We need a post-mounted camera robot for rice farms. Growers time water and fertiliser by leaf age, and today someone wades in to count leaves on the same marked plants. The robot stands on the ridge between two paddies, goes back to those plants every day and photographs them close up. Plan on 150 a year.

It has to reach any plant from 0.5 to 1.4 m from the post, up to 150° either side of its parked direction. The lens must come down to 0.2 m above the footing, and the lifted camera must clear rice 1 m high. Speeds are 10°/s round, 100 mm/s in and out, and 80 mm/s up and down. Nothing may stand higher than 4 m, and when parked it all stays over the 0.7 m wide ridge. The camera is a network pan-tilt dome on a G1½ pipe thread, and the payload is 3 kg. It works in wind up to 10 m/s and must hold its parked position at 30 m/s. Expect rain, chaff and 35 °C. If the power fails, nothing may drop or swing. People work around it, so they need a way to stop it.

The contractor casts four M16 anchors on a 250 mm square, and brings 230 V up through the ground. No crane gets along a ridge, so no single lift over 40 kg. A general metalworking shop will build it. They won't take on moulds or press tools, and their tumbler only takes pieces up to 300 mm, so edges on anything bigger are broken by hand or while it's on a machine.

# The design

## What the field asks of the machine

The camera needs three motions: round the post, in and out, and up and down. Pan and tilt come with the camera.

- **Far plant.** The carriage, mast and a 3 kg camera come to an estimated 25 kg. At 1.57 m that is 25 × 9.81 × 1.57 = 385 N·m. The boom adds about 130, so the slew bearing sees about 520 N·m.
- **Gale, parked.** 30 m/s gives 563 Pa. With a drag factor of 2, the boom's flank and the drawn-in carriage and mast twist the slew axis with about 290 N·m. The whole machine loads the foot of the post with about 1.6 kN·m.
- **Working wind.** At 10 m/s and full reach the same areas give about 75 N·m.

## Reaching over the plants

| Choice | Option | Verdict |
|---|---|---|
| Reach | Elbow arm | A second slew bearing and braked drive at the elbow; with a 0.7 m outer link it carries 25 × 9.81 × 0.7 = 170 N·m |
| | Telescopic boom | 0.9 m of travel plus 0.3 m of overlap makes a 1.2 m inner section, which sticks out 0.7 m behind the axis when drawn in |
| | **Carriage on a fixed boom** | One straight rail; the weight comes in to the post for parking |
| Lift | Telescopic mast | More sliding joints, and the height limit doesn't need them |
| | **One-piece mast through the carriage** | 3.53 m high when raised |
| Lift drive | Belt | If it snaps, the camera falls |
| | **Rack and pinion** | No belt to snap |
| Slew drive | Gearbox on the axis | Blocks the way of the cables, and takes the full holding torque |
| | **Pinion and ring gear** | Leaves the centre open and divides the torque by 4.3 |

The boom's centre is 1,725 mm up, so the carriage passes over the rice and over the cabinet, whose top is at 1,215.

## Keeping the lens where it was taught

The boom is 50 × 100 mm. Taken as a plain 2.5 mm box, it has I = 0.95 × 10⁶ mm⁴. With 245 N at 1,355 mm from the head it sags about 3 mm, and its slope moves the lowered lens about 5.5 mm. A 50 × 50 box would sag 16 mm and move the lens 29 mm.

Boom and mast each carry a size-15 profile rail against an extruded rib. Two blocks on each rail guide the carriage and the mast. An acetal guide straddles the boom's lower edge with 0.5 mm of play a side, and bears only when a side load rolls the carriage.

The post is 114.3 × 4 tube with a section modulus of 36,900 mm³, so the gale gives 43 MPa at its foot. The slew column stands on a turned spigot, with two lands about 80 mm apart between centres. This joint also splits the machine for carrying.

## Three drives, and what holds them without power

| Axis | Needed | Drive, rated / peak | Behind it |
|---|---|---|---|
| Slew | 75 N·m wind + 26 N·m to start 75 kg·m² in 0.5 s | 150 / 300 N·m | 3 N·m stepper, 50:1 planetary, 95:22 gears |
| Reach | About 30 N wind, plus seals and chain | 150 / 325 N | 2 N·m stepper, 40:1 worm, AT5 belt |
| Lift | 12 kg × 9.81 = 118 N, plus friction | 250 / 600 N | 3 N·m stepper, 40:1 worm, module 1.5 rack |

At the slew's peak the planetary gearbox gives 300 / 4.32 = 70 N·m and its shaft takes 3.4 kN; it is rated for 120 N·m and 5.5 kN. The 2 N·m brake slips at 2 × 216 = 430 N·m on the slew axis. That is 100 N·m and 4.8 kN at the gearbox. The brake gives way before the gearbox is overloaded only if it never holds more than 2 × 5.5 / 4.8 = 2.3 N·m, which its maker has to confirm.

The worm gearboxes see 325 × 0.0239 = 8 N·m and 600 × 0.018 = 11 N·m, against 18. They lock at rest, and the lift motor has a brake as well. Reach and lift motors turn at about 1,600 and 1,700 rpm at full speed, where a stepper has lost much of its torque.

Each axis has a switch at both ends, backed by a rubber-faced stop.

## What the shop makes

| Pieces | Material | Process |
|---|---|---|
| Foot, post, column | S235 | Sawn, laser-cut or turned, then welded |
| Column plate | S235 | Laser-cut; faced and bored after welding |
| Ring gear, slew pinion | 42CrMo4 | Turned and hobbed |
| Rack, lift pinion, reach shaft, bearing seat | C45, zinc | Cut or turned |
| Turntable, head and carriage plates | 6061 | Laser-cut or routed, drilled in jigs |
| Boom, mast | 6063 | Own extrusions, sawn and drilled |
| Hood, housings, shells, covers | 5052 | Laser-cut, bent or rolled; most are welded |
| Cabinet, rim, door | DC01 | Laser-cut; cabinet and door bent |
| Idler; its axle and spacer | 6061; 304 | Turned |
| Guides, wiper, idler guard | Acetal | Milled |
| Control board | FR4 | Etched and populated by a board maker |

Both bores in the column plate are cut in one holding after welding, because they set the gears' 117 mm centres. Apart from drill jigs, the only special tools are two extrusion dies, kept by the extruder. 150 robots use about 290 m of boom and 310 m of mast. Most plates that go on the router get their edges broken there. Hood, housing and cabinet are too long for the tumbler and are dressed by hand.

The main bought parts are the motors, gearboxes, slew ring, rails, belt, drag chains, camera and cabinet units.

## Rain, chaff and heat

The 300 mm turntable covers the gears and sheds the rain. A dam on the housing's roof rises 4 mm into a groove under it. The roof leaves 29 mm below the passing screw heads, so a finger isn't pinched.

The cabinet loses about 87 W. Sealed, its 0.7 m² would run more than 20 K above the air. A filter fan moving 30 m³/h carries off about 10 W/K, which keeps the rise below 9 K.

## Cables through a turning post

Ten cables enter the post from the cabinet. Four serve the slew drive and its switches. Six hang in a loop and rise through the slew bearing, with 1.2 m each to take 183° of twist, or 153° a metre; the cables are made for 180° a metre. Four of these plug in under the hood and cross to the carriage in a drag chain. A second chain takes the camera's cable to the mast's top, and it runs down inside.

## Putting it up and servicing it

The estimate is 94 kg in all, so it travels in several pieces:

1. Level the post on its anchor nuts.
2. Set the column on the spigot, then fit slew ring, gear and turntable.
3. Fit the slew drive from below and close its housing.
4. Add head, boom, reach drive and belt.
5. Build up the carriage, slide in the mast and fit the camera.
6. Fit hood, chains and cabinet, then plug in and home the axes.

The slew drive comes out downward while the boom stays on. Each upper motor has a shell that lifts off by itself.

## Check against the brief

| Target | Verdict |
|---|---|
| Plants at 0.5–1.4 m | Met: 0.42–1.58 m |
| 150° each way | Met: the mast hangs 0.21 m to one side of the slew axis, which costs 25° on one side at 0.5 m. If the boom turned 170° each way, plants nearer than 0.61 m would fall short there, by 5° at 0.5 m. So the spigot is welded on turned 10° to that side, and the stops with it: the boom turns 180° there, which gives 180 − 25 = 155°, and 160° the other way, where the mast's offset adds to it |
| Back to the same plants daily | Not shown: the slew gears' 0.15 mm of backlash is 2.5 mm at 1.57 m. The gearbox's has to be added, and the return tested |
| Lens down to 0.2 m | Met: 0.11 m |
| Clears 1 m rice | Met: 1.15 m under the camera |
| Speeds | To be tested, mainly reach and lift torque at speed |
| Under 4 m | Met: 3.53 m |
| Parked over 0.7 m | Met: the camera's edge is 280 mm from the post's centre |
| 3 kg on G1½ | Thread met; lift force sufficient by calculation |
| Work at 10 m/s | Drives sufficient; sway of the lowered camera to be tested |
| Hold at 30 m/s | 430 N·m against about 290; to be tested |
| Rain, chaff, 35 °C | To be tested, with sun on the cabinet |
| No drop or swing without power | Missed above 24–28 m/s if left extended. Brakes on slew and lift; the reach worm to be tested under vibration |
| Way to stop it | Partly met: latching button on the cabinet cuts power to the three drives and closes the brakes, but it stands inside the boom's 1.8 m sweep. A second button outside that has to be added |
| Anchors, 230 V | Met: four 18 mm holes on a 250 mm square, and a gland under the cabinet for the ground cable |
| 40 kg a lift | Met by estimate: the post with its welded foot is the heaviest at about 24 kg |
| No moulds or press tools | Met |

Still open:

- Belt and idler are open, so they can catch chaff; a test in chaff must show whether they need a cover. At the idler an acetal guard fills the space between the belt's two runs, 3 mm off the belt's teeth and 2 mm off the flanges; without it, a finger could be drawn in where the belt runs on. The carriage passes the guard with 2 mm to spare, and can still pinch a finger against belt or boom, until there is a sensor that stops it first.
- The boom swings at head height, with no sensor for people. A safety-rated one must stop the drives before anyone comes within reach, also at the cabinet. Its kind, number and place have to be worked out, and it has to be tested in rain, in moving rice and with the mast down, which stands in its view.
- Left extended, it holds only to an estimated 24–28 m/s, depending on the drag factor, and then turns as far as its stop. At 30 m/s it takes 75 × 3² = 675 N·m, so the slew needs a stronger brake, with gearbox, gears and the column's pinned joint to match, at more weight and cost.
- It passes close by the cabinet, so it may slew there only with the mast raised and the carriage at least 25 mm off its inner stop. That depends on the controller alone, and a fault in it could drive the camera into the cabinet or someone beside it, so a separate interlock has to be added.

The model that follows has neither the sensor, the stronger brake, the second stop button nor the interlock yet. All four hold up its release, because people can get hurt.

design.py (build123d, millimetres) builds the pieces and their assembly, and ends with product, the parts list, where each made piece names the folder of its shop programs. Its other words: bodies: what moves as one, the first standing still; joins: how the copies of a body hold; joints: a tree, each at 0 in the pose drawn; stops: copies that meet at the end of a range; loops: pins that close a linkage; couples: gears, screws, belts and cables; cables: drawn only; order: each copy with the way it comes from, and how far; show: about six seconds of the product at work; stands: false if it is held, hung or bolted down; mounted: what a wall, door or bench holds; in_place: wound, tied or threaded where it sits; carries: the load of its use; yearly: how many are made in a year; spec: the ratings, loads, sizes and flows of such a product; drives: what moves each axis; tools: tool points with their payload; unit: two parts of one bought reducer or screw. Part 1 of 4:

FILE: design.py
"""Post-mounted rice monitoring robot. A boom slews on a post, a carriage runs along the boom, and a mast in the carriage lowers a pan-tilt camera."""

import math
from collections import namedtuple
from functools import cache
from itertools import accumulate

from build123d import *


# ---------------------------------------------------------------- sizes

# Foot and post
BASE, BASE_T, LEVEL_GAP = 300, 12, 15  # the plate stands on four nuts, which set the slew axis plumb
BASE_TOP = LEVEL_GAP + BASE_T
ANCHOR_PITCH, ANCHOR_L = 250, 60  # four M16 anchors, cast into the footing
GUSSET_REACH, GUSSET_H, GUSSET_T = 155, 220, 6
POST_D, POST_WALL, POST_TOP = 114.3, 4, 1150
DUCT_D, DUCT_Z, LOOP_Z = 50, 980, 450  # cable duct from the cabinet into the post, and the foot of the loop in which the head's cables hang
DUCT_WAYS = {"slew": (0, 11, 8), "slew encoder": (12, 11, 6), "slew plus": (-18, 0, 4), "slew minus": (18, 0, 4), "reach": (-6, 0, 8), "reach encoder": (-12, 11, 6),
             "lift": (6, 0, 8), "lift encoder": (0, -11, 6), "hub": (12, -11, 6), "camera": (-12, -11, 6)}  # x, z and d of each cable
BASE_EARTH_Y = 110

# The post's spigot and the column's socket; heights from the socket's mouth
SOCKET_Z, SOCKET_L, SPIGOT_COLLAR = 1168, 145, 10
SOCKET_LANDS, LAND_L, SOCKET_DEPTH, SOCKET_BORE, SOCKET_PLAY = (111, 109), 30, 110, 95, 0.05
CLOCK_PIN_D, CLOCK_PIN_Z, NOTCH_W, NOTCH_H = 8, 4, 8.2, 9

# Slew column; heights from the top of its plate
COLUMN_Z, COLUMN_D, COLUMN_WALL, COLUMN_PLATE_T = 1610, 120, 2.5, 14
HOUSING_BACK, HOUSING_H, SHEET_T = 155, 325, 1.5
ROOF_Z, CHEEK_Z, CHEEK_Y = 20, 29, 132  # the roof lies low enough for a finger under the passing head
VENTS_Y, VENTS_Z, VENT_PITCH, LOW_VENT = 70, -95, 40, (100, -300)
GUARD_R, GUARD_H, GUARD_ANGLE, GUARD_BACK = 100, 38.5, 270, 80  # the dark pan round the slew gear
DAM_R, DAM_ANGLE, GROOVE_W, GROOVE_H = 143.5, 45, 6, 5  # the dam on the roof, and its groove under the turntable
DRAIN_Y, DRAIN_W, DRAIN_H = 166, 10, 8.5
SEAT_T, SEAT_SPIGOT, SEAT_D, SEAT_BORE = 10, 80, 112, 74
RING_BORE, RING_D, RING_W, RING_INNER_PCD, RING_OUTER_PCD = 80, 165, 22, 97, 148  # crossed-roller ring RU124G
RING_HOLES, ACCESS_D = 10, 9.5
SLEW_MODULE, GEAR_TEETH, PINION_TEETH, BACKLASH = 2, 95, 22, 0.15
SLEW_CENTRES = SLEW_MODULE * (GEAR_TEETH + PINION_TEETH) / 2
GEAR_FACE, GEAR_FLANGE, GEAR_SPIGOT, GEAR_HUB_D, GEAR_HUB_H = 20, 9, 136, 180, 13
GEAR_TOP = SEAT_T + RING_W + GEAR_FLANGE
PINION_Z, PINION_HUB_D = (20, 33, 55), 36  # hub, teeth and top, from the gearbox's face
TABLE_D, TABLE_T, SPOT_FACE, GEAR_SEAT_D = 300, 15, 1, GEAR_HUB_D + 2
TABLE_Z = GEAR_TOP - SPOT_FACE
SLEW_RANGE, TRIP_ANGLE = 173, 172  # to the stop, and to where a target stands over its switch
SPIGOT_TURN = 10  # the mast hangs to one side, so spigot and column stand turned, and the stops with them
SLEW_LIMITS = {"slew plus": (105, 118, 1), "slew minus": (117, 65, -1)}  # radius and angle of each switch, and the end that it guards
STOP_R, STOP_ANGLE, DOG_D, DOG_L = 131, 112, 12, 24
STOP_POST_D, STOP_POST_H, STOP_PEG_D, STOP_PEG_H, SLEEVE_BORE = 20, 29, 14, 10, 13.5
LEAD_Z, LEAD_D = -150, 25  # holes for the leads of the slew's motor and switches
SWITCH_GAP = 0.7  # from each switch to what passes it, set by its nuts

# Motors and gearboxes
MOTOR_W, MOTOR_HOLES, MOTOR_PILOT, MOTOR_SHAFT = 57, 47.14, 38.1, 8  # NEMA 23
MOTOR_L, BRAKE_MOTOR_L, MOTOR_SOCKET_Y = 98, 176, 11
Key = namedtuple("Key", "shaft width out keyway")
SHAFT_D, PLANET_SHAFT = 14, 22
WORM_KEY, PLANET_KEY = Key(SHAFT_D, 5, 2, 2.3), Key(PLANET_SHAFT, 6, 2.5, 2.8)  # DIN 6885 A
PLANET_D, PLANET_L, PLANET_PILOT, PLANET_PCD, PLANET_RATIO = 74, 105, 70, 85, 50  # planetary gearbox, 80 flange
PLANET_FLANGE, PLANET_FLANGE_T, SPACER_T = 80, 8, 12
WORM_W, WORM_CENTRES, WORM_FLANGE, WORM_PILOT, WORM_PCD, WORM_RATIO = 56, 30, 65, 55, 65, 40  # worm gearbox, size 030
SLEEVE_OUT = 3.5
FIT, LEAD_IN = 0.02, 0.5  # the play of a sliding fit comes off its shaft
PRESS = 0.03  # a pin's hole is reamed so much under it
DOWEL_PLAY, DOWEL_RUN = 0.03, 2  # the hole and the slot that slip over a pair of dowels are so much wider, and the slot so much longer
SLIP = 0.5  # the play round a cover

# Head; heights from the top of the turntable
PLATE_T, COVER_T = 10, 2
HEAD_FRONT, HEAD_BACK, HEAD_LEFT, HEAD_H = -215, 155, -157, 170
WEB_H, WEB_BACK = 110, 245
SHELL_W, SHELL_L, SHELL_R, REACH_SHELL_H = 107, 110, 18, 233
CABLE_SLOT_X, CABLE_SLOT, CLAMP_H = -20, (20, 42), 17
CLAMP_WAYS = {"reach": (-16, 5.5), "reach encoder": (-16, 15), "lift": (-16, -5.5), "lift encoder": (-16, -15), "hub": (-25, 4.5), "camera": (-25, -4.5)}
PLUG_BRACKET_X, PLUG_BRACKET_Y, PLUG_BRACKET_H, PANEL_THREAD = (-60, -4), -62, 146, 16
CHAIN_CABLES = {"lift": (-46, 130, 12), "lift encoder": (-18, 130, 3.5), "hub": (-18, 100, -4.5), "camera": (-46, 100, -12.5)}  # x and z of its socket, and its lane in the chain
GROMMET_Y, GROMMET_D = -175, 34
DOWELS, DOWEL_D, DOWEL_L = [(-50, -108), (-50, 108)], 10, 20

# Boom
BOOM_W, BOOM_H, BOOM_WALL, BOOM_X, BOOM_TIP, BOOM_ROOT, CAP_T = 50, 100, 2.5, -120, -1775, 150, 5
BOOM_Z = PLATE_T + BOOM_H / 2
SLOT_PITCH, BOOM_PORT_X = 50, 14
SLOT_8, SLOT_6 = (8.2, 3, 16.4, 11.5), (6.2, 2.2, 11.4, 8.2)  # T-slots: mouth, lip, width, depth
PULLEY_TEETH, BELT_PITCH, PULLEY_D, PULLEY_W, PULLEY_Y, IDLER_Y = 30, 5, 46.5, 20, 195, -1715  # AT5
BELT_W, BELT_T = 16, 1.5
BELT_X = WORM_W + SLEEVE_OUT + (PULLEY_W - BOOM_W) / 2  # from the middle of the boom
IDLER_PLATE_T, FLANGE_D, FLANGE_T = 8, 54, 1.5
TAKE_UP, TENSION_Z = 6, 12  # what the two tension screws can still draw
IDLER_GUARD_L, IDLER_GUARD_H, IDLER_GUARD_T = 60, 38, 21  # its length is from the idler's axis
BEARING, AXLE_L, AXLE_COLLAR = (12, 28, 8), PULLEY_W + 0.1, 15.5  # bearing 6001
COLLAR_T = BELT_X - (BOOM_W + PULLEY_W) / 2 - IDLER_PLATE_T
RAIL_L, RAIL_W, RAIL_PITCH, RAIL_END = 1450, 15, 60, 35  # profile rail, size 15
RIB = 2  # each rail lies against a rib of its extrusion
BLOCK_L, BLOCK_W, BLOCK_H, BLOCK_HOLES = 61, 34, 28, 26
STOP_W, STOP_H, STOP_L, BUFFER_L, BUFFER_Z = 20, 40, 40, 10, 30
REACH_IN, REACH_OUT = 1010, 190

# Carriage; from the boom's centre line
CARRIAGE_Y, CARRIAGE_HALF = -1378, 125
CARRIAGE_LEFT, MAST_PLATE_X, SIDE_PLATE_X, SIDE_PLATE_T = -117, -38, 56, 8
FLOOR_Z, FLOOR_T, TONGUE_Y, DECK_Z, DECK_T = -103, 6, -255, 226, 5
TOP_PLATE_Z, TOP_PLATE_T = BOOM_H / 2 + BLOCK_H, 12
REACH_BLOCKS_Y, LIFT_BLOCKS_Z = (-85, 85), (-70, 175)
REACH_SWITCHES_Y, LIFT_SWITCHES_Z = (-195, 88), (-20, 130)
LIFT_SHELL_H, INLETS_X, INLET_Z, INLET_D = 264, (-11, 11, 33), 243, 16
EAR_Y, EAR_TOP = (44, 100), 320  # the side plate rises through the deck to hold the lift shell
LIFT_MODULE, LIFT_TEETH, LIFT_FACE, LIFT_AXIS_Z = 1.5, 24, 18, 180
JAW_X, HEEL_X, JAW_L, JAW_T, JAW_SCREWS_Y = (-18, 10), -10, 100, 6, (33, 44)
JAW_GROOVES = 11, 3.6, 1.2  # count, width, depth
PLATE_DOWELS_Y, PLATE_DOWEL_D, PLATE_DOWEL_L = (-80, 80), 5, 20
GUIDE_L, GUIDE_Z, GUIDE_GAP = 52, (-64, -36), 0.5
TONGUE_DRAINS = [(-20, -240), (-20, -175), (10, -225)]
ANCHOR_PLATE_T, HANGER_T, THICK_BEND_R = 4, 4, 5
WIPER_H, WIPER_TOE = 20, -18.5
LIFT_UP, LIFT_DOWN = 80, 1020

# Mast and camera; heights from the mast's foot, the ball's from the camera's top
MAST_W, MAST_WALL, MAST_L, MAST_FOOT_Z, MAST_PORT = 45, 2.2, 2046, 1400, 17.5
MAST_X = MAST_PLATE_X - BLOCK_H - MAST_W / 2
RACK_W, RACK_TEETH, FIN_T, FIN_H = 15, 245, 5, 11.5
RACK_PLAY = 0.3  # on the pinion's centre distance; the mast's weight keeps one flank in touch
RACK_PITCH = math.pi * LIFT_MODULE
LIFT_AXIS_Y = MAST_W / 2 + RACK_W - LIFT_MODULE + LIFT_MODULE * LIFT_TEETH / 2 + RACK_PLAY
MAST_SOCKET_Z, MAST_BACK_X, GASKET_T = 2000, 6, 1.5
FOOT_W, FOOT_T, NECK_D, NECK_H = 50, 12, 58, 57
FOOT_SPIGOT_D, FOOT_SPIGOT_L, FOOT_BORE, WEEP_D = 38, 20, 24, 4.5
PIPE_D, PIPE_PITCH, PIPE_L, NECK_CORE, NECK_THREAD = 47.8, 2.309, 22, 44.8, 28  # G1 1/2
CAMERA_D, CAMERA_H, TURRET_D, BALL_D, BALL_W, BALL_Z = 142, 140, 132, 116, 76, -205

# Drag chains: width and height of a link, and the pitch of both
REACH_LINK, MAST_LINK, LINK_PITCH = (50, 28), (28, 20), 50
CHAIN_X, CHAIN_Y, TRAY_Z, TRAY_T, TRAY_Y = 28, -90, 131, 4, (-140, 40)
GLIDER_X, GLIDER_Y, GLIDER_T, GLIDER_CHAMFER = (-50, 56), (-165, -135), 8, 3
LOWER_LINKS, UPPER_LINKS, CHAIN_SAG = 2, 30, 9
MAST_CHAIN_X, MAST_CHAIN_Z, HANGING_LINKS, RISING_LINKS, RUN_LINKS = -134, 200, 4, 11, 22

# Cabinet; from the middle of its back
CABINET_W, CABINET_H, CABINET_D, CABINET_Y, CABINET_Z = 400, 450, 200, 75, 990
PAN_D, OPENING_W, OPENING_H = 185, 350, 400
SADDLES_Z, SADDLE_T, SADDLE_EAR, U_BOLT_D = (140, -155), 15, (35, 52), 8
U_BOLT_X, U_BOLT_TIP = (POST_D + U_BOLT_D) / 2, 64
STANDOFF_H, BACK_PLATE_T, DIN_Z, BOARD_POST_H = 12, 4, -135, 12
GLAND_D, MAINS_GLAND_D, GLAND_PITCH = 12, 16, 1.5  # glands M12x1.5 and M16x1.5
LOCK_WASHER_T, WASHER_T, STUD_FLANGE_T, STUD_L = 0.7, 1.6, 1.5, 16
FAN_W, FAN_HOLES, FAN_CUT_OUT = 116, 100, 92
MOUNT_Y = STANDOFF_H + BACK_PLATE_T
BOARD_W, BOARD_H, BOARD_T, BOARD_X, BOARD_Z, BOARD_INSET = 120, 90, 1.6, 100, 5, 5
BOARD_PLUGS = {"supply": (-38, -37), "brakes": (-14, -38), "stop": (8, -38), "bus": (28, -38), "slew": (-32, 38), "reach": (-4, 38), "lift": (24, 38),
               "carriage switches": (53, 14), "slew switches": (53, -12)}
HINGES_Z, HINGE_AT, LOCK_X, DOOR_SWING = (-150, 150), (-212, 188), 136, 120
CAM_RAMP = 18, 4.5  # length and rise

# ---------------------------------------------------------------- frames

UP, DOWN, LEFT, RIGHT, FRONT, BACK = (0, 0, 1), (0, 0, -1), (-1, 0, 0), (1, 0, 0), (0, -1, 0), (0, 1, 0)


def facing(point, way, across=None):
    return Location(Plane(point, x_dir=across, z_dir=way))


def polar(r, angle, z=0):
    return r * math.cos(math.radians(angle)), r * math.sin(math.radians(angle)), z


def circle_of(count, pcd, z=0, first=0):
    return [polar(pcd / 2, first + 360 * k / count, z) for k in range(count)]


def square_of(side, z=0):
    return [(x * side / 2, y * side / 2, z) for x in (-1, 1) for y in (-1, 1)]


def where(frame, point=(0, 0, 0)):
    return list((frame * Pos(*point)).position)


GROUND = Location()
FOOT = Pos(0, 0, LEVEL_GAP)
POST = Pos(0, 0, BASE_TOP)
SOCKET = Pos(0, 0, SOCKET_Z) * Rot(0, 0, SPIGOT_TURN)
COLUMN = Pos(0, 0, COLUMN_Z) * Rot(0, 0, SPIGOT_TURN)
GEAR = COLUMN * Pos(0, 0, GEAR_TOP)
TABLE = Pos(0, 0, COLUMN_Z + TABLE_Z)
HEAD = TABLE * Pos(0, 0, TABLE_T)
BOOM = HEAD * Pos(BOOM_X, 0, BOOM_Z)
CARRIAGE = BOOM * Pos(0, CARRIAGE_Y, 0)
AXIS_Z = CARRIAGE.position.Z
MAST = CARRIAGE * Pos(MAST_X, 0, MAST_FOOT_Z - AXIS_Z)
NECK = MAST * Pos(0, 0, -FOOT_T)
CAMERA = NECK * Pos(0, 0, -NECK_H)
CABINET = Pos(0, CABINET_Y, CABINET_Z)

SLEW_BOX = COLUMN * Pos(0, SLEW_CENTRES, -COLUMN_PLATE_T - SPACER_T)
REACH_BOX = BOOM * facing((-BOOM_W / 2, PULLEY_Y, 0), RIGHT, BACK)
LIFT_BOX = CARRIAGE * facing((MAST_PLATE_X + PLATE_T, LIFT_AXIS_Y, LIFT_AXIS_Z), RIGHT, BACK)
ON_WORM = facing((WORM_CENTRES, WORM_FLANGE, WORM_W / 2), FRONT, LEFT)
ON_PLANET = Pos(0, 0, -PLANET_L) * Rot(0, 0, -45)  # turned, so that a driver passes it to the flange's screws
SLEW_MOTOR, REACH_MOTOR, LIFT_MOTOR = SLEW_BOX * ON_PLANET, REACH_BOX * ON_WORM, LIFT_BOX * ON_WORM
PINION = SLEW_BOX * Rot(0, 0, 270 - 180 / PINION_TEETH - (-90 % (360 / GEAR_TEETH)) * GEAR_TEETH / PINION_TEETH)
PINION_LOCK = PINION * facing((0, PLANET_SHAFT / 2 - FIT / 2 + 6, (PINION_Z[0] + PINION_Z[1]) / 2), BACK)  # a set screw holds the pinion on its shoulder
CLOCK_PIN = SOCKET * facing((0, COLUMN_D / 2, CLOCK_PIN_Z), BACK)
STOP_POST = COLUMN * Pos(polar(STOP_R, STOP_ANGLE))
DOG_AT = polar(STOP_R, STOP_ANGLE + 180)
PULLEY = REACH_BOX * Pos(0, 0, WORM_W + SLEEVE_OUT)
IDLER_PLATE = BOOM * facing((BOOM_W / 2, IDLER_Y, 0), RIGHT, BACK)
IDLER = IDLER_PLATE * Pos(0, 0, IDLER_PLATE_T + COLLAR_T)
REACH_SHELL = HEAD * Pos(HEAD_LEFT + SHELL_W / 2, HEAD_BACK + SLIP + SHELL_L / 2, 0)
LIFT_SHELL = CARRIAGE * Pos(SIDE_PLATE_X + SIDE_PLATE_T + COVER_T - SHELL_W / 2, CARRIAGE_HALF + COVER_T - SHELL_L / 2, DECK_Z + DECK_T)
JAW = CARRIAGE * Pos(BELT_X, 0, PULLEY_D / 2)
PLATE_DOWELS = [CARRIAGE * facing((MAST_PLATE_X + PLATE_T, y, TOP_PLATE_Z + TOP_PLATE_T / 2), LEFT) for y in PLATE_DOWELS_Y]

BOOM_RAIL = CARRIAGE * Pos(0, -CARRIAGE_HALF - REACH_OUT, BOOM_H / 2)
MAST_RAIL = CARRIAGE * facing((MAST_X + MAST_W / 2, 0, LIFT_BLOCKS_Z[0] - LIFT_UP - 32), RIGHT, BACK)
REACH_BLOCKS = [CARRIAGE * Pos(0, y, BOOM_H / 2) for y in REACH_BLOCKS_Y]
LIFT_BLOCKS = [CARRIAGE * facing((MAST_X + MAST_W / 2, 0, z), RIGHT, BACK) for z in LIFT_BLOCKS_Z]
RACK = CARRIAGE * facing((MAST_X, MAST_W / 2, LIFT_AXIS_Z - 22.5 * RACK_PITCH), BACK, UP)
BOOM_STOPS = [CARRIAGE * facing(((STOP_W - RAIL_W) / 2, y, BOOM_H / 2), UP, way)
              for y, way in ((-CARRIAGE_HALF - REACH_OUT - BUFFER_L, FRONT), (CARRIAGE_HALF + REACH_IN + BUFFER_L, BACK))]
MAST_STOPS = [CARRIAGE * facing((MAST_X + MAST_BACK_X, MAST_W / 2, FLOOR_Z - FLOOR_T - LIFT_UP - BUFFER_L), BACK, DOWN),
              CARRIAGE * facing((MAST_X + MAST_BACK_X, MAST_W / 2, DECK_Z + DECK_T + LIFT_DOWN + BUFFER_L), BACK, UP)]
SADDLES = [Pos(0, 0, CABINET_Z + z) for z in SADDLES_Z]
HINGES = [CABINET * Pos(*HINGE_AT, z) for z in HINGES_Z]
LOCK = CABINET * facing((LOCK_X, CABINET_D, 0), BACK, RIGHT)
BOARD = CABINET * facing((BOARD_X, STANDOFF_H + BOARD_POST_H, BOARD_Z), BACK, LEFT)
BOARD_HOLES = [(x * (BOARD_W / 2 - BOARD_INSET), y * (BOARD_H / 2 - BOARD_INSET), 0) for x in (-1, 1) for y in (-1, 1)]
PLATE_POSTS = [(x, 0, z) for x in (-155, 155) for z in (-183, 183)]

# Each switch stands by its sensing face
SLEW_SWITCHES = [COLUMN * facing(polar(r, a, TABLE_Z - SWITCH_GAP), UP, BACK) for r, a, _ in SLEW_LIMITS.values()]
REACH_SWITCHES = [CARRIAGE * Pos(0, y, -BOOM_H / 2 - SWITCH_GAP) for y in REACH_SWITCHES_Y]
LIFT_SWITCHES = [CARRIAGE * facing((MAST_X, -MAST_W / 2 - SWITCH_GAP, z), BACK) for z in LIFT_SWITCHES_Z]
COLUMN_LEADS = [COLUMN * facing(polar(COLUMN_D / 2, a, LEAD_Z), polar(1, a)) for _, a, _ in SLEW_LIMITS.values()]
SLEW_TARGETS = [polar(r, a - end * TRIP_ANGLE) for r, a, end in SLEW_LIMITS.values()]
BOOM_TARGETS = [CARRIAGE * facing((0, y + run, -BOOM_H / 2), DOWN, BACK) for y, run in zip(REACH_SWITCHES_Y, (-REACH_OUT, REACH_IN))]
MAST_TARGETS = [CARRIAGE * facing((MAST_X, -MAST_W / 2, z + run), FRONT, UP) for z, run in zip(LIFT_SWITCHES_Z, (-LIFT_UP, LIFT_DOWN))]
BRACKET_Y, BRACKET_T, SWITCH_HOLE = -62, 4, 12.5
HUB = CARRIAGE * Pos(36, -80, TOP_PLATE_Z + TOP_PLATE_T)
HUB_PORTS_Y = (-18, -6, 6, 18)  # for M8 plugs to IEC 61076-2-104, 10 across their nuts

# The chains. A link runs along its own y, and headings are angles about x.
CHAIN_START = HEAD * Pos(CHAIN_X, CHAIN_Y, TRAY_Z + REACH_LINK[1] / 2 + 2)
MAST_CHAIN_START = CARRIAGE * Pos(MAST_CHAIN_X, -CARRIAGE_HALF - COVER_T + MAST_LINK[1] / 2 + 2, MAST_CHAIN_Z - HANGING_LINKS * LINK_PITCH) * Rot(-90, 0, 0)


def reach_chain(rolled=0):
    """Headings of the boom chain's links and end, when so many links have rolled from the sagging upper run into the lower."""
    count, lean = UPPER_LINKS - rolled, 0
    rise = AXIS_Z + DECK_Z + DECK_T - HEAD.position.Z - TRAY_Z - 2 * LINK_PITCH
    slopes = [-CHAIN_SAG * (count / UPPER_LINKS) ** 2 * math.cos(math.pi * min((k + 0.5) / (0.8 * count), 1)) for k in range(count)]
    for _ in range(8):
        lean += math.degrees(rise / LINK_PITCH - sum(math.sin(math.radians(s + lean)) for s in slopes)) / count
    return [0] * (LOWER_LINKS + rolled) + [30, 90, 150] + [180 - s - lean for s in slopes] + [180]


def mast_chain(rolled=0):
    """The same for the mast's chain, which hangs in a loop."""
    return [0] * (1 + rolled) + [15, 45, 75, 105, 135, 165] + [180] * (RISING_LINKS - rolled + 1)


def laid(start, headings):
    pins = accumulate((Vector(0, *polar(LINK_PITCH, h)[:2]) for h in headings), initial=Vector())
    return [start * Pos(pin) * Rot(h, 0, 0) for pin, h in zip(pins, headings)]


*REACH_LINKS, CHAIN_END = laid(CHAIN_START, reach_chain())
*MAST_LINKS, MAST_RUN = laid(MAST_CHAIN_START, mast_chain())
HANGER = MAST * Pos(-MAST_W / 2, MAST_RUN.position.Y - CARRIAGE_Y - MAST_LINK[1] / 2 - 2, MAST_RUN.position.Z - MAST_FOOT_Z + RUN_LINKS * LINK_PITCH)
HANGER_SLOT_Y = CARRIAGE_Y - HANGER.position.Y
END_HOLES = (22, 36)  # from the pin of a chain's end bracket

# Units in the cabinet: x and z of each copy, width, height, depth
Unit = namedtuple("Unit", "places width height depth grams finish bought")
PANEL_UNITS = {
    "Motor supply": Unit([(-45, 135)], 200, 95, 30, 760, "aluminium", "power supply 230 V to 48 V 7.3 A 350 W"),
    "Image computer": Unit([(105, 125)], 70, 95, 45, 420, "black paint", "fanless image computer 24 V 15 W"),
    "Stepper driver": Unit([(-145, -5), (-100, -5), (-55, -5)], 34, 98, 76, 280, "black paint", "closed-loop stepper driver 48 V 7 A peak"),
}
RAIL_UNITS = {
    "Terminal block": Unit([(-140, DIN_Z)], 24, 55, 45, 60, "grey plastic", "rail terminals L, N and PE, 2.5 mm2"),
    "Surge arrester": Unit([(-108, DIN_Z)], 36, 82, 66, 200, "white plastic", "surge arrester type 2, L and N to PE, 275 V 20 kA"),
    "Breaker": Unit([(-70, DIN_Z)], 36, 82, 72, 200, "white plastic", "two-pole breaker with surge-proof residual-current trip, 230 V C6 30 mA"),
    "Control supply": Unit([(-15, DIN_Z)], 70, 82, 58, 270, "grey plastic", "power supply 230 V to 24 V 4.2 A 100 W"),
    "Contactor": Unit([(40, DIN_Z)], 36, 82, 66, 200, "white plastic", "contactor 25 A with 24 V coil and auxiliary contact"),
    "Power injector": Unit([(76, DIN_Z)], 30, 82, 66, 170, "black paint", "network power injector 24 V in, 30 W, with surge protection"),
    "Router": Unit([(115, DIN_Z)], 40, 82, 76, 240, "black paint", "4G router 24 V 5 W with three network ports"),
}
MAINS_GLAND, ANTENNA, EARTH_GLAND = (CABINET * facing((x, 120, -CABINET_H / 2), DOWN) for x in (20, -60, -15))
FAN, OUTLET = CABINET * facing((115, 100, -CABINET_H / 2), DOWN, RIGHT), CABINET * facing((-CABINET_W / 2, 110, 142), LEFT, BACK)
EARTH_STUDS = [CABINET * facing((-150, 120, SHEET_T - CABINET_H / 2), UP), CABINET * facing((-150, CABINET_D - SHEET_T, -170), FRONT)]
STOP_BUTTON = CABINET * facing((-CABINET_W / 2, 140, 60), LEFT)  # its contact block clips on from inside, but is drawn as one with it.
DUCT = CABINET * facing((0, SHEET_T, DUCT_Z - CABINET_Z), FRONT, RIGHT)
SHELL_INLETS = [CARRIAGE * facing((x, CARRIAGE_HALF + COVER_T - SHELL_L, INLET_Z), FRONT) for x in INLETS_X]
MAST_SOCKET = MAST * facing((MAST_BACK_X, MAST_W / 2, MAST_SOCKET_Z), BACK, UP)
HEAD_SOCKETS = [HEAD * facing((x, PLUG_BRACKET_Y - BRACKET_T, z), FRONT) for x, z, _ in CHAIN_CABLES.values()]
CLAMP = HEAD * Pos(CABLE_SLOT_X, 0, PLATE_T)
NECK_LOCK = CAMERA * facing((0, PIPE_D / 2 + 5, 11), BACK)  # a set screw locks the camera's thread
GROMMET = HEAD * facing((0, GROMMET_Y, TRAY_Z + REACH_LINK[1] / 2), RIGHT)

# ---------------------------------------------------------------- screws

# The screws of column, head, boom, carriage and mast go in with medium thread locker, which is not listed as a join.
PITCH = {3: 0.5, 4: 0.7, 5: 0.8, 6: 1, 8: 1.25, 10: 1.5}
CLEARANCE = {3: 3.4, 4: 4.5, 5: 5.5, 6: 6.6, 8: 9, 10: 11}
COUNTERBORE = {4: 8, 5: 10, 6: 11}
CAP, BUTTON, SUNK = "ISO4762", "ISO7380", "ISO10642"

# A row of screws: its standard, size and length, the body that it moves with, the thickness that it clamps, its seats, and the depth of its counterbores
Row = namedtuple("Row", "standard m length body grip seats sunk", defaults=(0,))


def seats(frames, way, points):
    return [frame * facing(p, way) for frame in (frames if isinstance(frames, list) else [frames]) for p in points]


def motor_row(frame, body):
    return Row(CAP, 4, 12, body, 5, seats(frame, DOWN, square_of(MOTOR_HOLES, -5)))


def rail_row(frame, body):
    return Row(CAP, 4, 16, body, RAIL_W, seats(frame, UP, [(0, y, RAIL_W) for y in range(RAIL_END, RAIL_L, RAIL_PITCH)]), 5.3)


def stop_row(frames, body):
    return Row(CAP, 5, 16, body, 10, seats(frames, UP, [(22, 0, 10), (33, 0, 10)]))


def worm_row(frame, body):
    return Row(SUNK, 6, 20, body, PLATE_T, seats(frame, DOWN, circle_of(4, WORM_PCD, -PLATE_T, 45)))


def shaft_row(frame, z, body):
    return Row(CAP, 5, 12, body, 1.8, seats(frame, UP, [(0, 0, z + 1.5)]))


HOUSING_R, SIDE_X, MAST_EDGE_X = COLUMN_D / 2 + SHEET_T, SIDE_PLATE_X + SIDE_PLATE_T, MAST_PLATE_X + PLATE_T / 2
SIDE_EDGE_X, TOP_EDGE_Z, COVER_Y = SIDE_PLATE_X + SIDE_PLATE_T / 2, TOP_PLATE_Z + TOP_PLATE_T / 2, CARRIAGE_HALF + COVER_T
TOP_SCREWS_Y, FLOOR_SCREWS_Y = (-115, -45, 45, 115), (-100, -40, 40, 100)
COVER_SCREWS = [(MAST_EDGE_X, -70), (MAST_EDGE_X, 190), (SIDE_EDGE_X, 190)]
SCREWS = {
    "Earth screw": Row(CAP, 6, 10, "post", LOCK_WASHER_T, seats(POST, UP, [(0, BASE_EARTH_Y, LOCK_WASHER_T)])),
    "Socket screw": Row(BUTTON, 8, 12, "post", (COLUMN_D - SOCKET_LANDS[0]) / 2,
                        seats([SOCKET * Rot(0, 0, a) for a in (0, 120, 240)], FRONT, [(0, -COLUMN_D / 2, z) for z in (LAND_L / 2, SOCKET_DEPTH - LAND_L / 2)])),
    "Slew motor screw": motor_row(SLEW_MOTOR, "post"),
    "Slew gearbox screw": Row(CAP, 6, 30, "post", PLANET_FLANGE_T + SPACER_T, seats(SLEW_BOX, DOWN, circle_of(4, PLANET_PCD, -PLANET_FLANGE_T, 45))),
    "Stop post screw": Row(CAP, 10, 30, "post", COLUMN_PLATE_T, seats(STOP_POST, DOWN, [(0, 0, -COLUMN_PLATE_T)])),
    "Ring screw": Row(CAP, 5, 35, "post", SEAT_T + RING_W, seats(COLUMN, UP, circle_of(RING_HOLES, RING_INNER_PCD, SEAT_T + RING_W)), 5.5),
    "Guard screw": Row(BUTTON, 4, 10, "post", SHEET_T, seats(COLUMN, UP, [(x, GUARD_BACK - 8, SHEET_T) for x in (-52, 52)])),
    "Turntable screw": Row(CAP, 5, 35, "boom", RING_W + GEAR_FLANGE, seats(COLUMN, DOWN, circle_of(RING_HOLES, RING_OUTER_PCD, SEAT_T, 180 / RING_HOLES)), 5.5),
    "Housing screw": Row(BUTTON, 4, 10, "post", SHEET_T, seats([COLUMN * Pos(0, y, -COLUMN_PLATE_T / 2) * Rot(0, 0, a) for a in (0, 180) for y in (30, 150)], RIGHT,
        [(HOUSING_R, 0, 0)])),
    "Head screw": Row(CAP, 8, 20, "boom", PLATE_T, seats(HEAD, UP, [(x, way * y, PLATE_T) for x, y in ((-18, 100), (-80, 90), (-82, 52)) for way in (-1, 1)])),
    "Web screw": Row(CAP, 5, 25, "boom", PLATE_T, seats(HEAD, DOWN, [(BOOM_X - (BOOM_W + PLATE_T) / 2, y, 0) for y in (-170, -110, -50, 60, 150, 235)])),
    "Cable clamp screw": Row(CAP, 4, 25, "boom", CLAMP_H, seats(CLAMP, UP, [(0, y, CLAMP_H) for y in (-29, 29)])),
    "Plug bracket screw": Row(CAP, 4, 12, "boom", BRACKET_T, seats(HEAD, UP, [(x, PLUG_BRACKET_Y + 15, PLATE_T + BRACKET_T) for x in (-48, -16)])),
    "Boom foot screw": Row(CAP, 6, 20, "boom", PLATE_T, seats(HEAD, DOWN, [(BOOM_X, y, 0) for y in (-190, -110, 105, 135)])),
    "Boom screw": Row(CAP, 6, 20, "boom", PLATE_T, seats(BOOM, LEFT, [(-BOOM_W / 2 - PLATE_T, y, way * SLOT_PITCH / 2) for y in (-190, -30, 125) for way in (-1, 1)])),
    "Boom rail screw": rail_row(BOOM_RAIL, "boom"),
    "Boom stop screw": stop_row(BOOM_STOPS, "boom"),
    "Boom cap screw": Row(SUNK, 5, 16, "boom", CAP_T, seats(BOOM, FRONT, [(x, BOOM_TIP - CAP_T, 0) for x in (-BOOM_PORT_X, BOOM_PORT_X)])),
    "Reach motor screw": motor_row(REACH_MOTOR, "boom"),
    "Reach gearbox screw": worm_row(REACH_BOX, "boom"),
    "Pulley screw": shaft_row(PULLEY, PULLEY_W, "pulley"),
    "Idler plate screw": Row(CAP, 6, 16, "boom", IDLER_PLATE_T, seats(IDLER_PLATE, UP, [(-42, way * SLOT_PITCH / 2, IDLER_PLATE_T) for way in (-1, 1)])),
    "Idler guard screw": Row(CAP, 4, 20, "boom", IDLER_GUARD_T, seats(IDLER_PLATE, UP, [(x, 0, IDLER_PLATE_T + IDLER_GUARD_T) for x in (38, 52)]), 7),
    "Tension screw": Row(CAP, 4, 25, "boom", CAP_T + TAKE_UP, seats(BOOM, FRONT, [((BOOM_W + IDLER_PLATE_T) / 2, BOOM_TIP - CAP_T, way * TENSION_Z) for way in (-1, 1)])),
    "Idler screw": Row(CAP, 6, 30, "boom", WASHER_T + AXLE_L + COLLAR_T, seats(IDLER, UP, [(0, 0, AXLE_L + WASHER_T)])),
    "Hood screw": Row(BUTTON, 4, 10, "boom", COVER_T, seats(HEAD, LEFT, [(HEAD_LEFT, y, WEB_H - 8) for y in (-190, -30, 125)])),
    "Reach shell screw": Row(BUTTON, 4, 10, "boom", COVER_T, seats(HEAD, LEFT, [(HEAD_LEFT, y, z) for y in (187, 223) for z in (PLATE_T / 2, WEB_H - 8)])),
    "Skirt screw": Row(BUTTON, 4, 10, "boom", COVER_T, seats(HEAD, RIGHT, [(0, y, PLATE_T / 2) for y in (-195, -145, 143)])),
    "Tray screw": Row(BUTTON, 4, 8, "boom", 3, seats(CHAIN_START, UP, [(0, -y, 1 - REACH_LINK[1] / 2) for y in END_HOLES])),
    "Glider screw": Row(BUTTON, 4, 16, "boom", GLIDER_T + COVER_T, seats(HEAD, UP, [(x, sum(GLIDER_Y) / 2, HEAD_H + GLIDER_T) for x in (-40, -16)])),
    "Reach block screw": Row(CAP, 4, 16, "carriage", TOP_PLATE_T, seats(REACH_BLOCKS, UP, square_of(BLOCK_HOLES, BLOCK_H + TOP_PLATE_T))),
    "Belt block screw": Row(CAP, 6, 25, "carriage", TOP_PLATE_T, seats(CARRIAGE, UP, [(BELT_X + sum(JAW_X) / 2, y, TOP_PLATE_Z + TOP_PLATE_T) for y in (-20, 20)])),
    "Jaw screw": Row(CAP, 4, 12, "carriage", JAW_T, seats(JAW, DOWN, [((JAW_X[0] + HEEL_X) / 2, way * y, -JAW_T) for way in (-1, 1) for y in JAW_SCREWS_Y])),
    "Lift block screw": Row(CAP, 4, 10, "carriage", PLATE_T, seats(LIFT_BLOCKS, UP, square_of(BLOCK_HOLES, BLOCK_H + PLATE_T)), 4.5),
    "Mast plate screw": Row(CAP, 6, 25, "carriage", PLATE_T, seats(CARRIAGE, LEFT, [(MAST_PLATE_X, y, TOP_EDGE_Z) for y in TOP_SCREWS_Y])),
    "Side plate screw": Row(BUTTON, 6, 20, "carriage", SIDE_PLATE_T, seats(CARRIAGE, RIGHT, [(SIDE_X, y, TOP_EDGE_Z) for y in TOP_SCREWS_Y])),
    "Floor screw": Row(CAP, 4, 16, "carriage", FLOOR_T, seats(CARRIAGE, DOWN, [(x, y, FLOOR_Z - FLOOR_T) for x in (MAST_EDGE_X, SIDE_EDGE_X) for y in FLOOR_SCREWS_Y])),
    "Guide screw": Row(BUTTON, 4, 20, "carriage", SIDE_PLATE_T, seats(CARRIAGE, RIGHT, [(SIDE_X, y, sum(GUIDE_Z) / 2) for y in (-15, 15)])),
    "Lift motor screw": motor_row(LIFT_MOTOR, "carriage"),
    "Lift gearbox screw": worm_row(LIFT_BOX, "carriage"),
    "Lift pinion screw": shaft_row(LIFT_BOX, WORM_W + SLEEVE_OUT, "lift pinion"),
    "Bracket screw": Row(CAP, 4, 12, "carriage", BRACKET_T, seats(CARRIAGE, LEFT, [(MAST_PLATE_X - BRACKET_T, -85, z) for z in (10, 60)])),
    "Hub screw": Row(CAP, 4, 30, "carriage", 22, seats(HUB, UP, [(0, y, 22) for y in (-28, 28)])),
    "Cover screw": Row(BUTTON, 4, 10, "carriage", COVER_T, seats(CARRIAGE, FRONT, [(x, -COVER_Y, z) for x, z in COVER_SCREWS])
                       + seats(CARRIAGE, BACK, [(x, COVER_Y, z) for x, z in COVER_SCREWS])),
    "Deck screw": Row(BUTTON, 4, 12, "carriage", DECK_T, seats(CARRIAGE, UP, [(x, y, DECK_Z + DECK_T) for x in (MAST_EDGE_X, SIDE_EDGE_X) for y in (-110, -45)])),
    "Lift shell screw": Row(BUTTON, 4, 8, "carriage", COVER_T, seats(CARRIAGE, RIGHT, [(SIDE_X + COVER_T, y, z) for y in (EAR_Y[0] + 10, EAR_Y[1] - 10)
        for z in (DECK_Z + 15, EAR_TOP - 10)])),
    "Wiper screw": Row(CAP, 4, 25, "carriage", WIPER_H, seats(CARRIAGE, UP, [(MAST_X + x, -32, DECK_Z + DECK_T + WIPER_H) for x in (-15, 15)])),
    "Shelf screw": Row(BUTTON, 4, 8, "carriage", 3, seats(CHAIN_END, DOWN, [(0, y, REACH_LINK[1] / 2 - 1) for y in END_HOLES])),
    "Anchor plate screw": Row(BUTTON, 4, 10, "carriage", ANCHOR_PLATE_T + COVER_T, seats(CARRIAGE, FRONT, [(x, -COVER_Y - ANCHOR_PLATE_T, 212) for x in (-100, -78)])),
    # The two clip screws each hold a clip for the leads behind them, which is left out.
    "Cover clip screw": Row(BUTTON, 4, 8, "carriage", COVER_T, seats(CARRIAGE, FRONT, [(-100, -COVER_Y, 56)])),
    "Mast clip screw": Row(BUTTON, 6, 8, "mast", 0, seats(MAST, RIGHT, [(MAST_W / 2, 0, MAST_SOCKET_Z - 20)])),
    "Chain anchor screw": Row(BUTTON, 4, 8, "carriage", 3, seats(MAST_CHAIN_START, UP, [(0, -HANGING_LINKS * LINK_PITCH - y, 1 - MAST_LINK[1] / 2) for y in END_HOLES])),
    "Mast rail screw": rail_row(MAST_RAIL, "mast"),
    "Rack screw": Row(CAP, 4, 16, "mast", FIN_T, seats(RACK, FRONT, [(x, -RACK_W / 2 - FIN_T, 5.5) for x in range(37, 1154, 120)])),
    "Mast stop screw": stop_row(MAST_STOPS, "mast"),
    "Mast cap screw": Row(SUNK, 5, 16, "mast", CAP_T + GASKET_T, seats(MAST, UP, square_of(2 * MAST_PORT, MAST_L + GASKET_T + CAP_T))),
    "Mast foot screw": Row(CAP, 5, 20, "mast", FOOT_T, seats(MAST, DOWN, square_of(2 * MAST_PORT, -FOOT_T)), 5.5),
    "Neck screw": Row(SUNK, 5, 16, "mast", (NECK_D - FOOT_SPIGOT_D) / 2, seats([NECK * Rot(0, 0, a) for a in (0, 120, 240)], BACK, [(0, NECK_D / 2, -FOOT_SPIGOT_L / 2)])),
    "Hanger screw": Row(CAP, 5, 10, "mast", HANGER_T, seats(HANGER, LEFT, [(-HANGER_T, HANGER_SLOT_Y, z) for z in (12, 46)])),
    "Chain top screw": Row(BUTTON, 4, 8, "mast", 3, seats(MAST_RUN, DOWN, [(0, RUN_LINKS * LINK_PITCH + y, MAST_LINK[1] / 2 - 1) for y in END_HOLES])),
    "Saddle screw": Row(BUTTON, 6, 12, "post", WASHER_T + SHEET_T, seats(SADDLES, BACK, [(x, CABINET_Y + SHEET_T + WASHER_T, 0) for x in (-30, 30)])),
    "Filter screw": Row(BUTTON, 4, 8, "post", SHEET_T, seats([FAN, OUTLET], DOWN, square_of(FAN_HOLES, -SHEET_T))),
    "Lock screw": Row(BUTTON, 5, 10, "lock", 4, seats(LOCK, DOWN, [(0, 0, -22)])),
    "Back plate screw": Row(BUTTON, 6, 12, "post", BACK_PLATE_T, seats(CABINET * Pos(0, MOUNT_Y, 0), BACK, PLATE_POSTS)),
    "Unit screw": Row(BUTTON, 4, 6, "post", 2, seats(CABINET, BACK, [(x, MOUNT_Y + 2, z + way * (u.height / 2 + 6)) for u in PANEL_UNITS.values() for x, z in u.places
        for way in (-1, 1)])),
    "DIN rail screw": Row(BUTTON, 4, 6, "post", 1, seats(CABINET, BACK, [(x, MOUNT_Y + 1, DIN_Z) for x in (-140, 0, 140)])),
    "Board screw": Row(BUTTON, 3, 6, "post", BOARD_T, seats(BOARD * Pos(0, 0, BOARD_T), UP, BOARD_HOLES)),
}

# ---------------------------------------------------------------- features

CUT, STANDING = Mode.SUBTRACT, (Align.CENTER, Align.CENTER, Align.MIN)


def block(xs, ys, zs, mode=Mode.ADD):
    with Locations((min(xs), min(ys), min(zs))):
        Box(*(abs(b - a) for a, b in (xs, ys, zs)), align=Align.MIN, mode=mode)


def boss(d, zs, places=((0, 0),), mode=Mode.ADD):
    """Cylinders between two heights, on points or along the z of places."""
    with Locations(*places), Locations((0, 0, min(zs))):
        Cylinder(d / 2, abs(zs[1] - zs[0]), align=STANDING, mode=mode)


def bore(d, zs, places=((0, 0),)):
    boss(d, zs, places, CUT)


def seating(d, depth, place):
    """A bore with a lead-in, into the face at place."""
    bore(d, (-depth, 0), [place])
    with Locations(place * Pos(0, 0, -LEAD_IN)):
        Cone(d / 2, d / 2 + LEAD_IN, LEAD_IN, align=STANDING, mode=CUT)


def dowel_seats(d, depth, first, second, way):
    """A hole over the first dowel, and over the second a slot that points at it and takes up their distance. Both run along way, from a lead-in."""
    seating(d + DOWEL_PLAY, depth, facing(first, -Vector(way)))
    mouth = Plane(second, x_dir=Vector(first) - Vector(second), z_dir=way)
    for width, length, taper in ((d + DOWEL_PLAY, depth, 0), (d + DOWEL_PLAY + 2 * LEAD_IN, LEAD_IN, 45)):
        with BuildSketch(mouth) as slot:
            SlotCenterToCenter(DOWEL_RUN, width)
        extrude(slot.sketch, length, taper=taper, mode=CUT)


def patch(xs, ys, r=0, mode=Mode.ADD):
    with Locations((sum(xs) / 2, sum(ys) / 2)):
        size = abs(xs[1] - xs[0]), abs(ys[1] - ys[0])
        RectangleRounded(*size, r, mode=mode) if r else Rectangle(*size, mode=mode)


def both(size):
    return -size / 2, size / 2


def seen_from(frame, places):
    return [frame.inverse() * place for place in places]


def clearance(frame, *rows, head=True):
    """Holes for these rows of screws in the piece that stands at frame; head: the piece takes their heads."""
    for row in map(SCREWS.get, rows):
        places = seen_from(frame, row.seats)
        bore(CLEARANCE[row.m], (-row.grip, 0), places)
        if head and row.sunk:
            bore(COUNTERBORE[row.m], (-row.sunk, 0), places)
        if head and row.standard == SUNK:
            with Locations(*places), Locations((0, 0, -0.62 * row.m)):
                Cone(row.m / 2, 1.12 * row.m, 0.62 * row.m, align=STANDING, mode=CUT)


def clinch_holes(frame, *rows):
    """Holes for the M4 clinch nuts of these rows."""
    for row in map(SCREWS.get, rows):
        bore(5.4, (-row.grip, 0), seen_from(frame, row.seats))


def access(frame, row):
    """Holes that pass a row's heads and their driver."""
    bore(ACCESS_D, (0, 30), seen_from(frame, SCREWS[row].seats))


def tapped(frame, *rows, through=0, spare=0):
    """Tapped holes for these rows: through a wall, or two pitches and the spare past the tip with the core hole three pitches deeper."""
    for row in map(SCREWS.get, rows):
        places, pitch = seen_from(frame, row.seats), PITCH[row.m]
        end = row.grip + (through or math.ceil(row.length + row.sunk - row.grip + 2 * pitch + spare))
        bore(row.m, (-end, -row.grip), places)
        if not through:
            bore(round(row.m - pitch + 0.01, 1), (-end - math.ceil(3 * pitch), -end), places)


def lathed(*corners):
    """The half section of a round piece, from corners (diameter, z)."""
    with BuildSketch(Plane.XZ) as section:
        with BuildLine():
            Polyline(*[(d / 2, z) for d, z in corners], close=True)
        make_face()
    return section.sketch


def folded(plane, corners, t, radii=None):
    """The section of a bent sheet: corners lie on its middle plane, and radii are inside radii, one thickness if left out."""
    with BuildSketch(plane) as section:
        with BuildLine() as line:
            Polyline(*corners)
            for corner, r in zip(corners[1:-1], radii or [t] * len(corners)):
                fillet(line.vertices().sort_by_distance((*corner, 0))[0], r + t / 2)
        trace(line_width=t)
    return section.sketch


def gear_outline(module, teeth):
    """Involute teeth of 20 degrees, the first on +x."""
    pitch_r = module * teeth / 2
    base_r, root_r, tip_r = pitch_r * math.cos(math.radians(20)), pitch_r - 1.25 * module, pitch_r + module
    unwound = lambda r: math.tan(math.acos(min(base_r / r, 1))) - math.acos(min(base_r / r, 1))
    half = lambda r: math.degrees((math.pi * module - BACKLASH) / (4 * pitch_r) + unwound(pitch_r) - unwound(r))
    start = max(base_r, root_r)
    radii, edges = [start + (tip_r - start) * k for k in (0, 0.15, 0.4, 0.7, 1)], []
    for middle in (360 * k / teeth for k in range(teeth)):
        rising, falling = ([polar(r, middle + way * half(r)) for r in radii] for way in (-1, 1))
        roots = polar(root_r, middle - half(start)), polar(root_r, middle + half(start)), polar(root_r, middle + 360 / teeth - half(start))
        edges += [Edge.make_spline(rising), Edge.make_three_point_arc(rising[-1], polar(tip_r, middle), falling[-1]), Edge.make_spline(falling), Edge.make_line(*roots[1:])]
        if start > root_r:
            edges += [Edge.make_line(roots[0], rising[0]), Edge.make_line(falling[0], roots[1])]
    return Face(Wire(edges))


def t_slot(slot):
    """A T-slot whose mouth is on the origin and opens to +y."""
    mouth, lip, width, depth = slot
    with BuildSketch() as section:
        patch(both(mouth), (-lip - 1, 1))
        patch(both(width), (-depth, -lip), 1)
    return section.sketch


def keyway(zs, key=WORM_KEY):
    block((0, key.shaft / 2 + key.keyway), both(key.width), zs, CUT)


def parallel_key(z, length, key=WORM_KEY, mode=Mode.ADD):
    with BuildSketch(Plane.YZ.offset(key.shaft / 2 + key.out - key.width)) as slot, Locations((0, z)):
        SlotOverall(length, key.width, rotation=90)
    extrude(slot.sketch, key.width, RIGHT, mode=mode)


def rolled_strip(r, angle, tail):
    """The section of a rolled sheet, from +x on, with a straight tail at each end."""
    with BuildSketch() as section:
        with BuildLine():
            arc = CenterArc((0, 0), r, 0, angle)
            Line(arc @ 0, arc @ 0 - arc % 0 * tail)
            Line(arc @ 1, arc @ 1 + arc % 1 * tail)
        trace(line_width=SHEET_T)
    return section.sketch


def cable_slot(height):
    """The way of the head's cables through turntable and head base, as near the slew axis as the hood allows."""
    with BuildSketch() as slot, Locations((CABLE_SLOT_X, 0)):
        RectangleRounded(*CABLE_SLOT, 6)
    extrude(slot.sketch, height, UP, mode=CUT)


# ---------------------------------------------------------------- foot, post and slew

def make_base_plate():
    with BuildPart() as part:
        with BuildSketch():
            RectangleRounded(BASE, BASE, 10)
            with Locations(*square_of(ANCHOR_PITCH)):
                Circle(9, mode=CUT)
            Circle(48, mode=CUT)  # drains the post into the gap under the plate
        extrude(amount=BASE_T)
        tapped(FOOT, "Earth screw", through=BASE_T)
    return part.part


def make_gusset():
    reach = GUSSET_REACH - POST_D / 2
    with BuildPart() as part:
        with BuildSketch(Plane.XZ):
            with BuildLine():
                Polyline((6, GUSSET_H), (0, GUSSET_H), (0, 10), (10, 0), (reach, 0), (reach, 10))
                RadiusArc((reach, 10), (6, GUSSET_H), 600)
            make_face()
        extrude(amount=GUSSET_T / 2, both=True)
    return part.part


def make_post():
    with BuildPart() as part:
        with BuildSketch():
            Circle(POST_D / 2)
            Circle(POST_D / 2 - POST_WALL, mode=CUT)
        extrude(amount=POST_TOP - BASE_TOP)
        bore(DUCT_D, (0, POST_D), [facing((0, 0, DUCT_Z - BASE_TOP), BACK)])
    return part.part

def make_post_spigot():
    """Welded on the post, with its pin's hole 10 degrees anticlockwise of the duct's, seen from above. The column stands on its end, and its two greased lands take the boom's moment."""
    (low, high), top = (d - SOCKET_PLAY for d in SOCKET_LANDS), SOCKET_DEPTH
    foot, pilot = POST_TOP - SOCKET_Z, POST_D - 2 * POST_WALL - 1.3
    with BuildPart() as part:
        revolve(lathed((SOCKET_BORE, foot - 8), (pilot - 2, foot - 8), (pilot, foot - 7), (pilot, foot), (POST_D, foot), (POST_D, foot + SPIGOT_COLLAR), (low, foot + SPIGOT_COLLAR),
                       (low, LAND_L), (high, LAND_L + 2), (high, top - 2), (high - 2, top), (SOCKET_BORE, top)), Axis.Z)
        bore(SCREWS["Socket screw"].m, (-20, 0), seen_from(SOCKET, SCREWS["Socket screw"].seats))
        bore(CLOCK_PIN_D - PRESS, (-20, 0), seen_from(SOCKET, [CLOCK_PIN]))
    return part.part


def make_column_socket():
    """Welded under the column. Its notch drops over the spigot's pin, which lines up the screws' holes."""
    (low, high), lip = SOCKET_LANDS, COLUMN_D - 2 * COLUMN_WALL - 0.4
    with BuildPart() as part:
        revolve(lathed((low + 2, 0), (COLUMN_D - 2 * LEAD_IN, 0), (COLUMN_D, LEAD_IN), (COLUMN_D, SOCKET_L), (lip, SOCKET_L), (lip, SOCKET_L + 4), (lip - 1, SOCKET_L + 5),
                       (high, SOCKET_L + 5), (high, SOCKET_DEPTH + 14), (SOCKET_BORE, SOCKET_DEPTH + 10), (SOCKET_BORE, SOCKET_DEPTH), (high, SOCKET_DEPTH),
                       (high, SOCKET_DEPTH - LAND_L), (low, SOCKET_DEPTH - LAND_L - 2), (low, 1)), Axis.Z)
        block(both(NOTCH_W), (0, COLUMN_D), (0, NOTCH_H), CUT)
        bore(CLEARANCE[SCREWS["Socket screw"].m], (-10, 0), seen_from(SOCKET, SCREWS["Socket screw"].seats))
    return part.part


def make_column():
    with BuildPart() as part:
        with BuildSketch(Plane.XY.offset(-COLUMN_PLATE_T)):
            Circle(COLUMN_D / 2)
            Circle(COLUMN_D / 2 - COLUMN_WALL, mode=CUT)
        extrude(amount=SOCKET_Z + SOCKET_L - COLUMN_Z + COLUMN_PLATE_T)
        bore(LEAD_D, (-10, 0), seen_from(COLUMN, COLUMN_LEADS))
    return part.part


def make_column_plate():
    """Carries the slew ring and, behind it, the gearbox."""
    with BuildPart() as part:
        with BuildSketch(), Locations((0, HOUSING_BACK / 2)):
            SlotCenterToCenter(HOUSING_BACK, COLUMN_D, rotation=90)
        extrude(amount=-COLUMN_PLATE_T)
        seating(SEAT_SPIGOT, COLUMN_PLATE_T, GROUND)
        seating(PLANET_PILOT, COLUMN_PLATE_T, Pos(0, SLEW_CENTRES))
        with BuildSketch(), Locations((0, (SLEW_CENTRES + DRAIN_Y) / 2)):
            SlotCenterToCenter(DRAIN_Y - SLEW_CENTRES, DRAIN_W, rotation=90)
        extrude(amount=-DRAIN_H, mode=CUT)
        bore(6.6, (-COLUMN_PLATE_T, 0), [(0, DRAIN_Y)])
        bore(SWITCH_HOLE, (-60, 0), seen_from(COLUMN, SLEW_SWITCHES))
        access(COLUMN, "Turntable screw")
        clearance(COLUMN, "Stop post screw")
        tapped(COLUMN, "Ring screw", "Slew gearbox screw", through=COLUMN_PLATE_T)
        tapped(COLUMN, "Housing screw", "Guard screw")
    return part.part


def make_stop_post():
    """The turntable's dog meets the sleeve on its peg at either end of the slew."""
    d, h, top = STOP_POST_D, STOP_POST_H, STOP_POST_H + STOP_PEG_H
    with BuildPart() as part:
        revolve(lathed((0, 0), (d, 0), (d, h), (STOP_PEG_D, h), (STOP_PEG_D, top - 1), (STOP_PEG_D - 2, top), (0, top)), Axis.Z)
        tapped(STOP_POST, "Stop post screw")
    return part.part


def make_gearbox_spacer():
    """Sets the pinion at the height of the ring gear."""
    with BuildPart() as part:
        with BuildSketch():
            RectangleRounded(PLANET_FLANGE, PLANET_FLANGE, 5)
            Circle(PLANET_PILOT / 2 + 0.1, mode=CUT)
        extrude(amount=SPACER_T)
        clearance(SLEW_BOX, "Slew gearbox screw")
    return part.part


def make_slew_housing():
    """Wraps the motor behind the column; its back rises to guard the pinion."""
    with BuildPart() as part:
        with BuildSketch(Plane.XY.offset(-HOUSING_H)):
            with Locations((0, HOUSING_BACK / 2)):
                SlotCenterToCenter(HOUSING_BACK, 2 * HOUSING_R, rotation=90)
                SlotCenterToCenter(HOUSING_BACK, COLUMN_D, rotation=90, mode=CUT)
            patch(both(200), (-100, 0), mode=CUT)
            for way in (-1, 1):
                patch((way * COLUMN_D / 2, way * HOUSING_R), (-12, 0))
        extrude(amount=HOUSING_H + CHEEK_Z)
        block(both(200), (-20, GUARD_BACK + 2), (0, CHEEK_Z), CUT)
        block(both(200), (CHEEK_Y, 300), (ROOF_Z, CHEEK_Z), CUT)
        with BuildSketch(Plane.YZ):
            with Locations((VENTS_Y, VENTS_Z)), GridLocations(0, VENT_PITCH, 1, 3):
                SlotOverall(50, 3)
            with Locations(LOW_VENT):
                SlotOverall(100, 4)
        extrude(amount=HOUSING_R, both=True, mode=CUT)
        clearance(COLUMN, "Housing screw")
    return part.part


def make_housing_floor():
    with BuildPart() as part:
        with BuildSketch():
            with Locations((0, HOUSING_BACK / 2)):
                SlotCenterToCenter(HOUSING_BACK, COLUMN_D, rotation=90)
            Circle(COLUMN_D / 2 + 0.5, mode=CUT)
            patch(both(200), (-100, 22), mode=CUT)
            with Locations((0, DRAIN_Y)):
                Circle(5.5, mode=CUT)  # drain
        extrude(amount=SHEET_T)
    return part.part


def make_housing_roof():
    """Reaches in under the turntable, whose rim drips on it."""
    with BuildPart() as part:
        with BuildSketch():
            with Locations((0, HOUSING_BACK / 2)):
                SlotCenterToCenter(HOUSING_BACK, COLUMN_D, rotation=90)
            Circle(DAM_R - 1, mode=CUT)
        extrude(amount=-SHEET_T)
    return part.part


def make_roof_dam():
    """Stands on the roof's inner edge and rises into the turntable's groove, so that rain finds no way to the gears."""
    with BuildPart() as part:
        extrude(rolled_strip(DAM_R, DAM_ANGLE, 5), TABLE_Z + GROOVE_H - 1 - ROOF_Z, UP)
    return part.part


def make_guard_floor():
    """The holes for the turntable's screws also drain it."""
    with BuildPart() as part:
        with BuildSketch():
            Circle(GUARD_R + 2 * SHEET_T)
            Circle(SEAT_D / 2 + 1, mode=CUT)
            patch(both(200), (GUARD_BACK, 200), mode=CUT)
        extrude(amount=SHEET_T)
        clearance(COLUMN, "Guard screw")
        access(COLUMN, "Turntable screw")
    return part.part


def make_guard_rim():
    """Keeps rain, straw and fingers from the slew gear; the housing's back closes its gap."""
    with BuildPart() as part:
        extrude(rolled_strip(GUARD_R + SHEET_T / 2, GUARD_ANGLE, 12), GUARD_H - SHEET_T, UP)
    return part.part


def make_bearing_seat():
    """Centres the slew ring on the column plate, and lifts its outer ring clear."""
    low, high, hole, top = SEAT_SPIGOT - 2 * FIT, RING_BORE - 2 * FIT, SEAT_BORE, SEAT_T + 5
    with BuildPart() as part:
        revolve(lathed((hole, -4), (hole + 2, -5), (low - 1, -5), (low, -4.5), (low, 0), (SEAT_D, 0), (SEAT_D, SEAT_T), (high, SEAT_T), (high, top - 0.5), (high - 1, top),
                       (hole + 2, top), (hole, top - 1)), Axis.Z)
        clearance(COLUMN, "Ring screw", head=False)
    return part.part


def make_ring_gear():
    """Sits over the slew ring's outer ring."""
    spigot, bottom = GEAR_SPIGOT - 2 * FIT, -GEAR_HUB_H - GEAR_FACE
    with BuildPart() as part:
        extrude(Pos(0, 0, bottom) * gear_outline(SLEW_MODULE, GEAR_TEETH), GEAR_FACE, UP)
        revolve(lathed((120, -GEAR_HUB_H), (GEAR_HUB_D, -GEAR_HUB_H), (GEAR_HUB_D, 0), (spigot, 0), (spigot, 1.5), (spigot - 1, 2), (120, 2)), Axis.Z)
        revolve(lathed((0, 2), (128, 2), (128, -GEAR_FLANGE), (RING_D, -GEAR_FLANGE), (RING_D, bottom + 0.5), (RING_D + 1, bottom), (0, bottom)), Axis.Z, mode=CUT)
        clearance(GEAR, "Turntable screw", head=False)
    return part.part
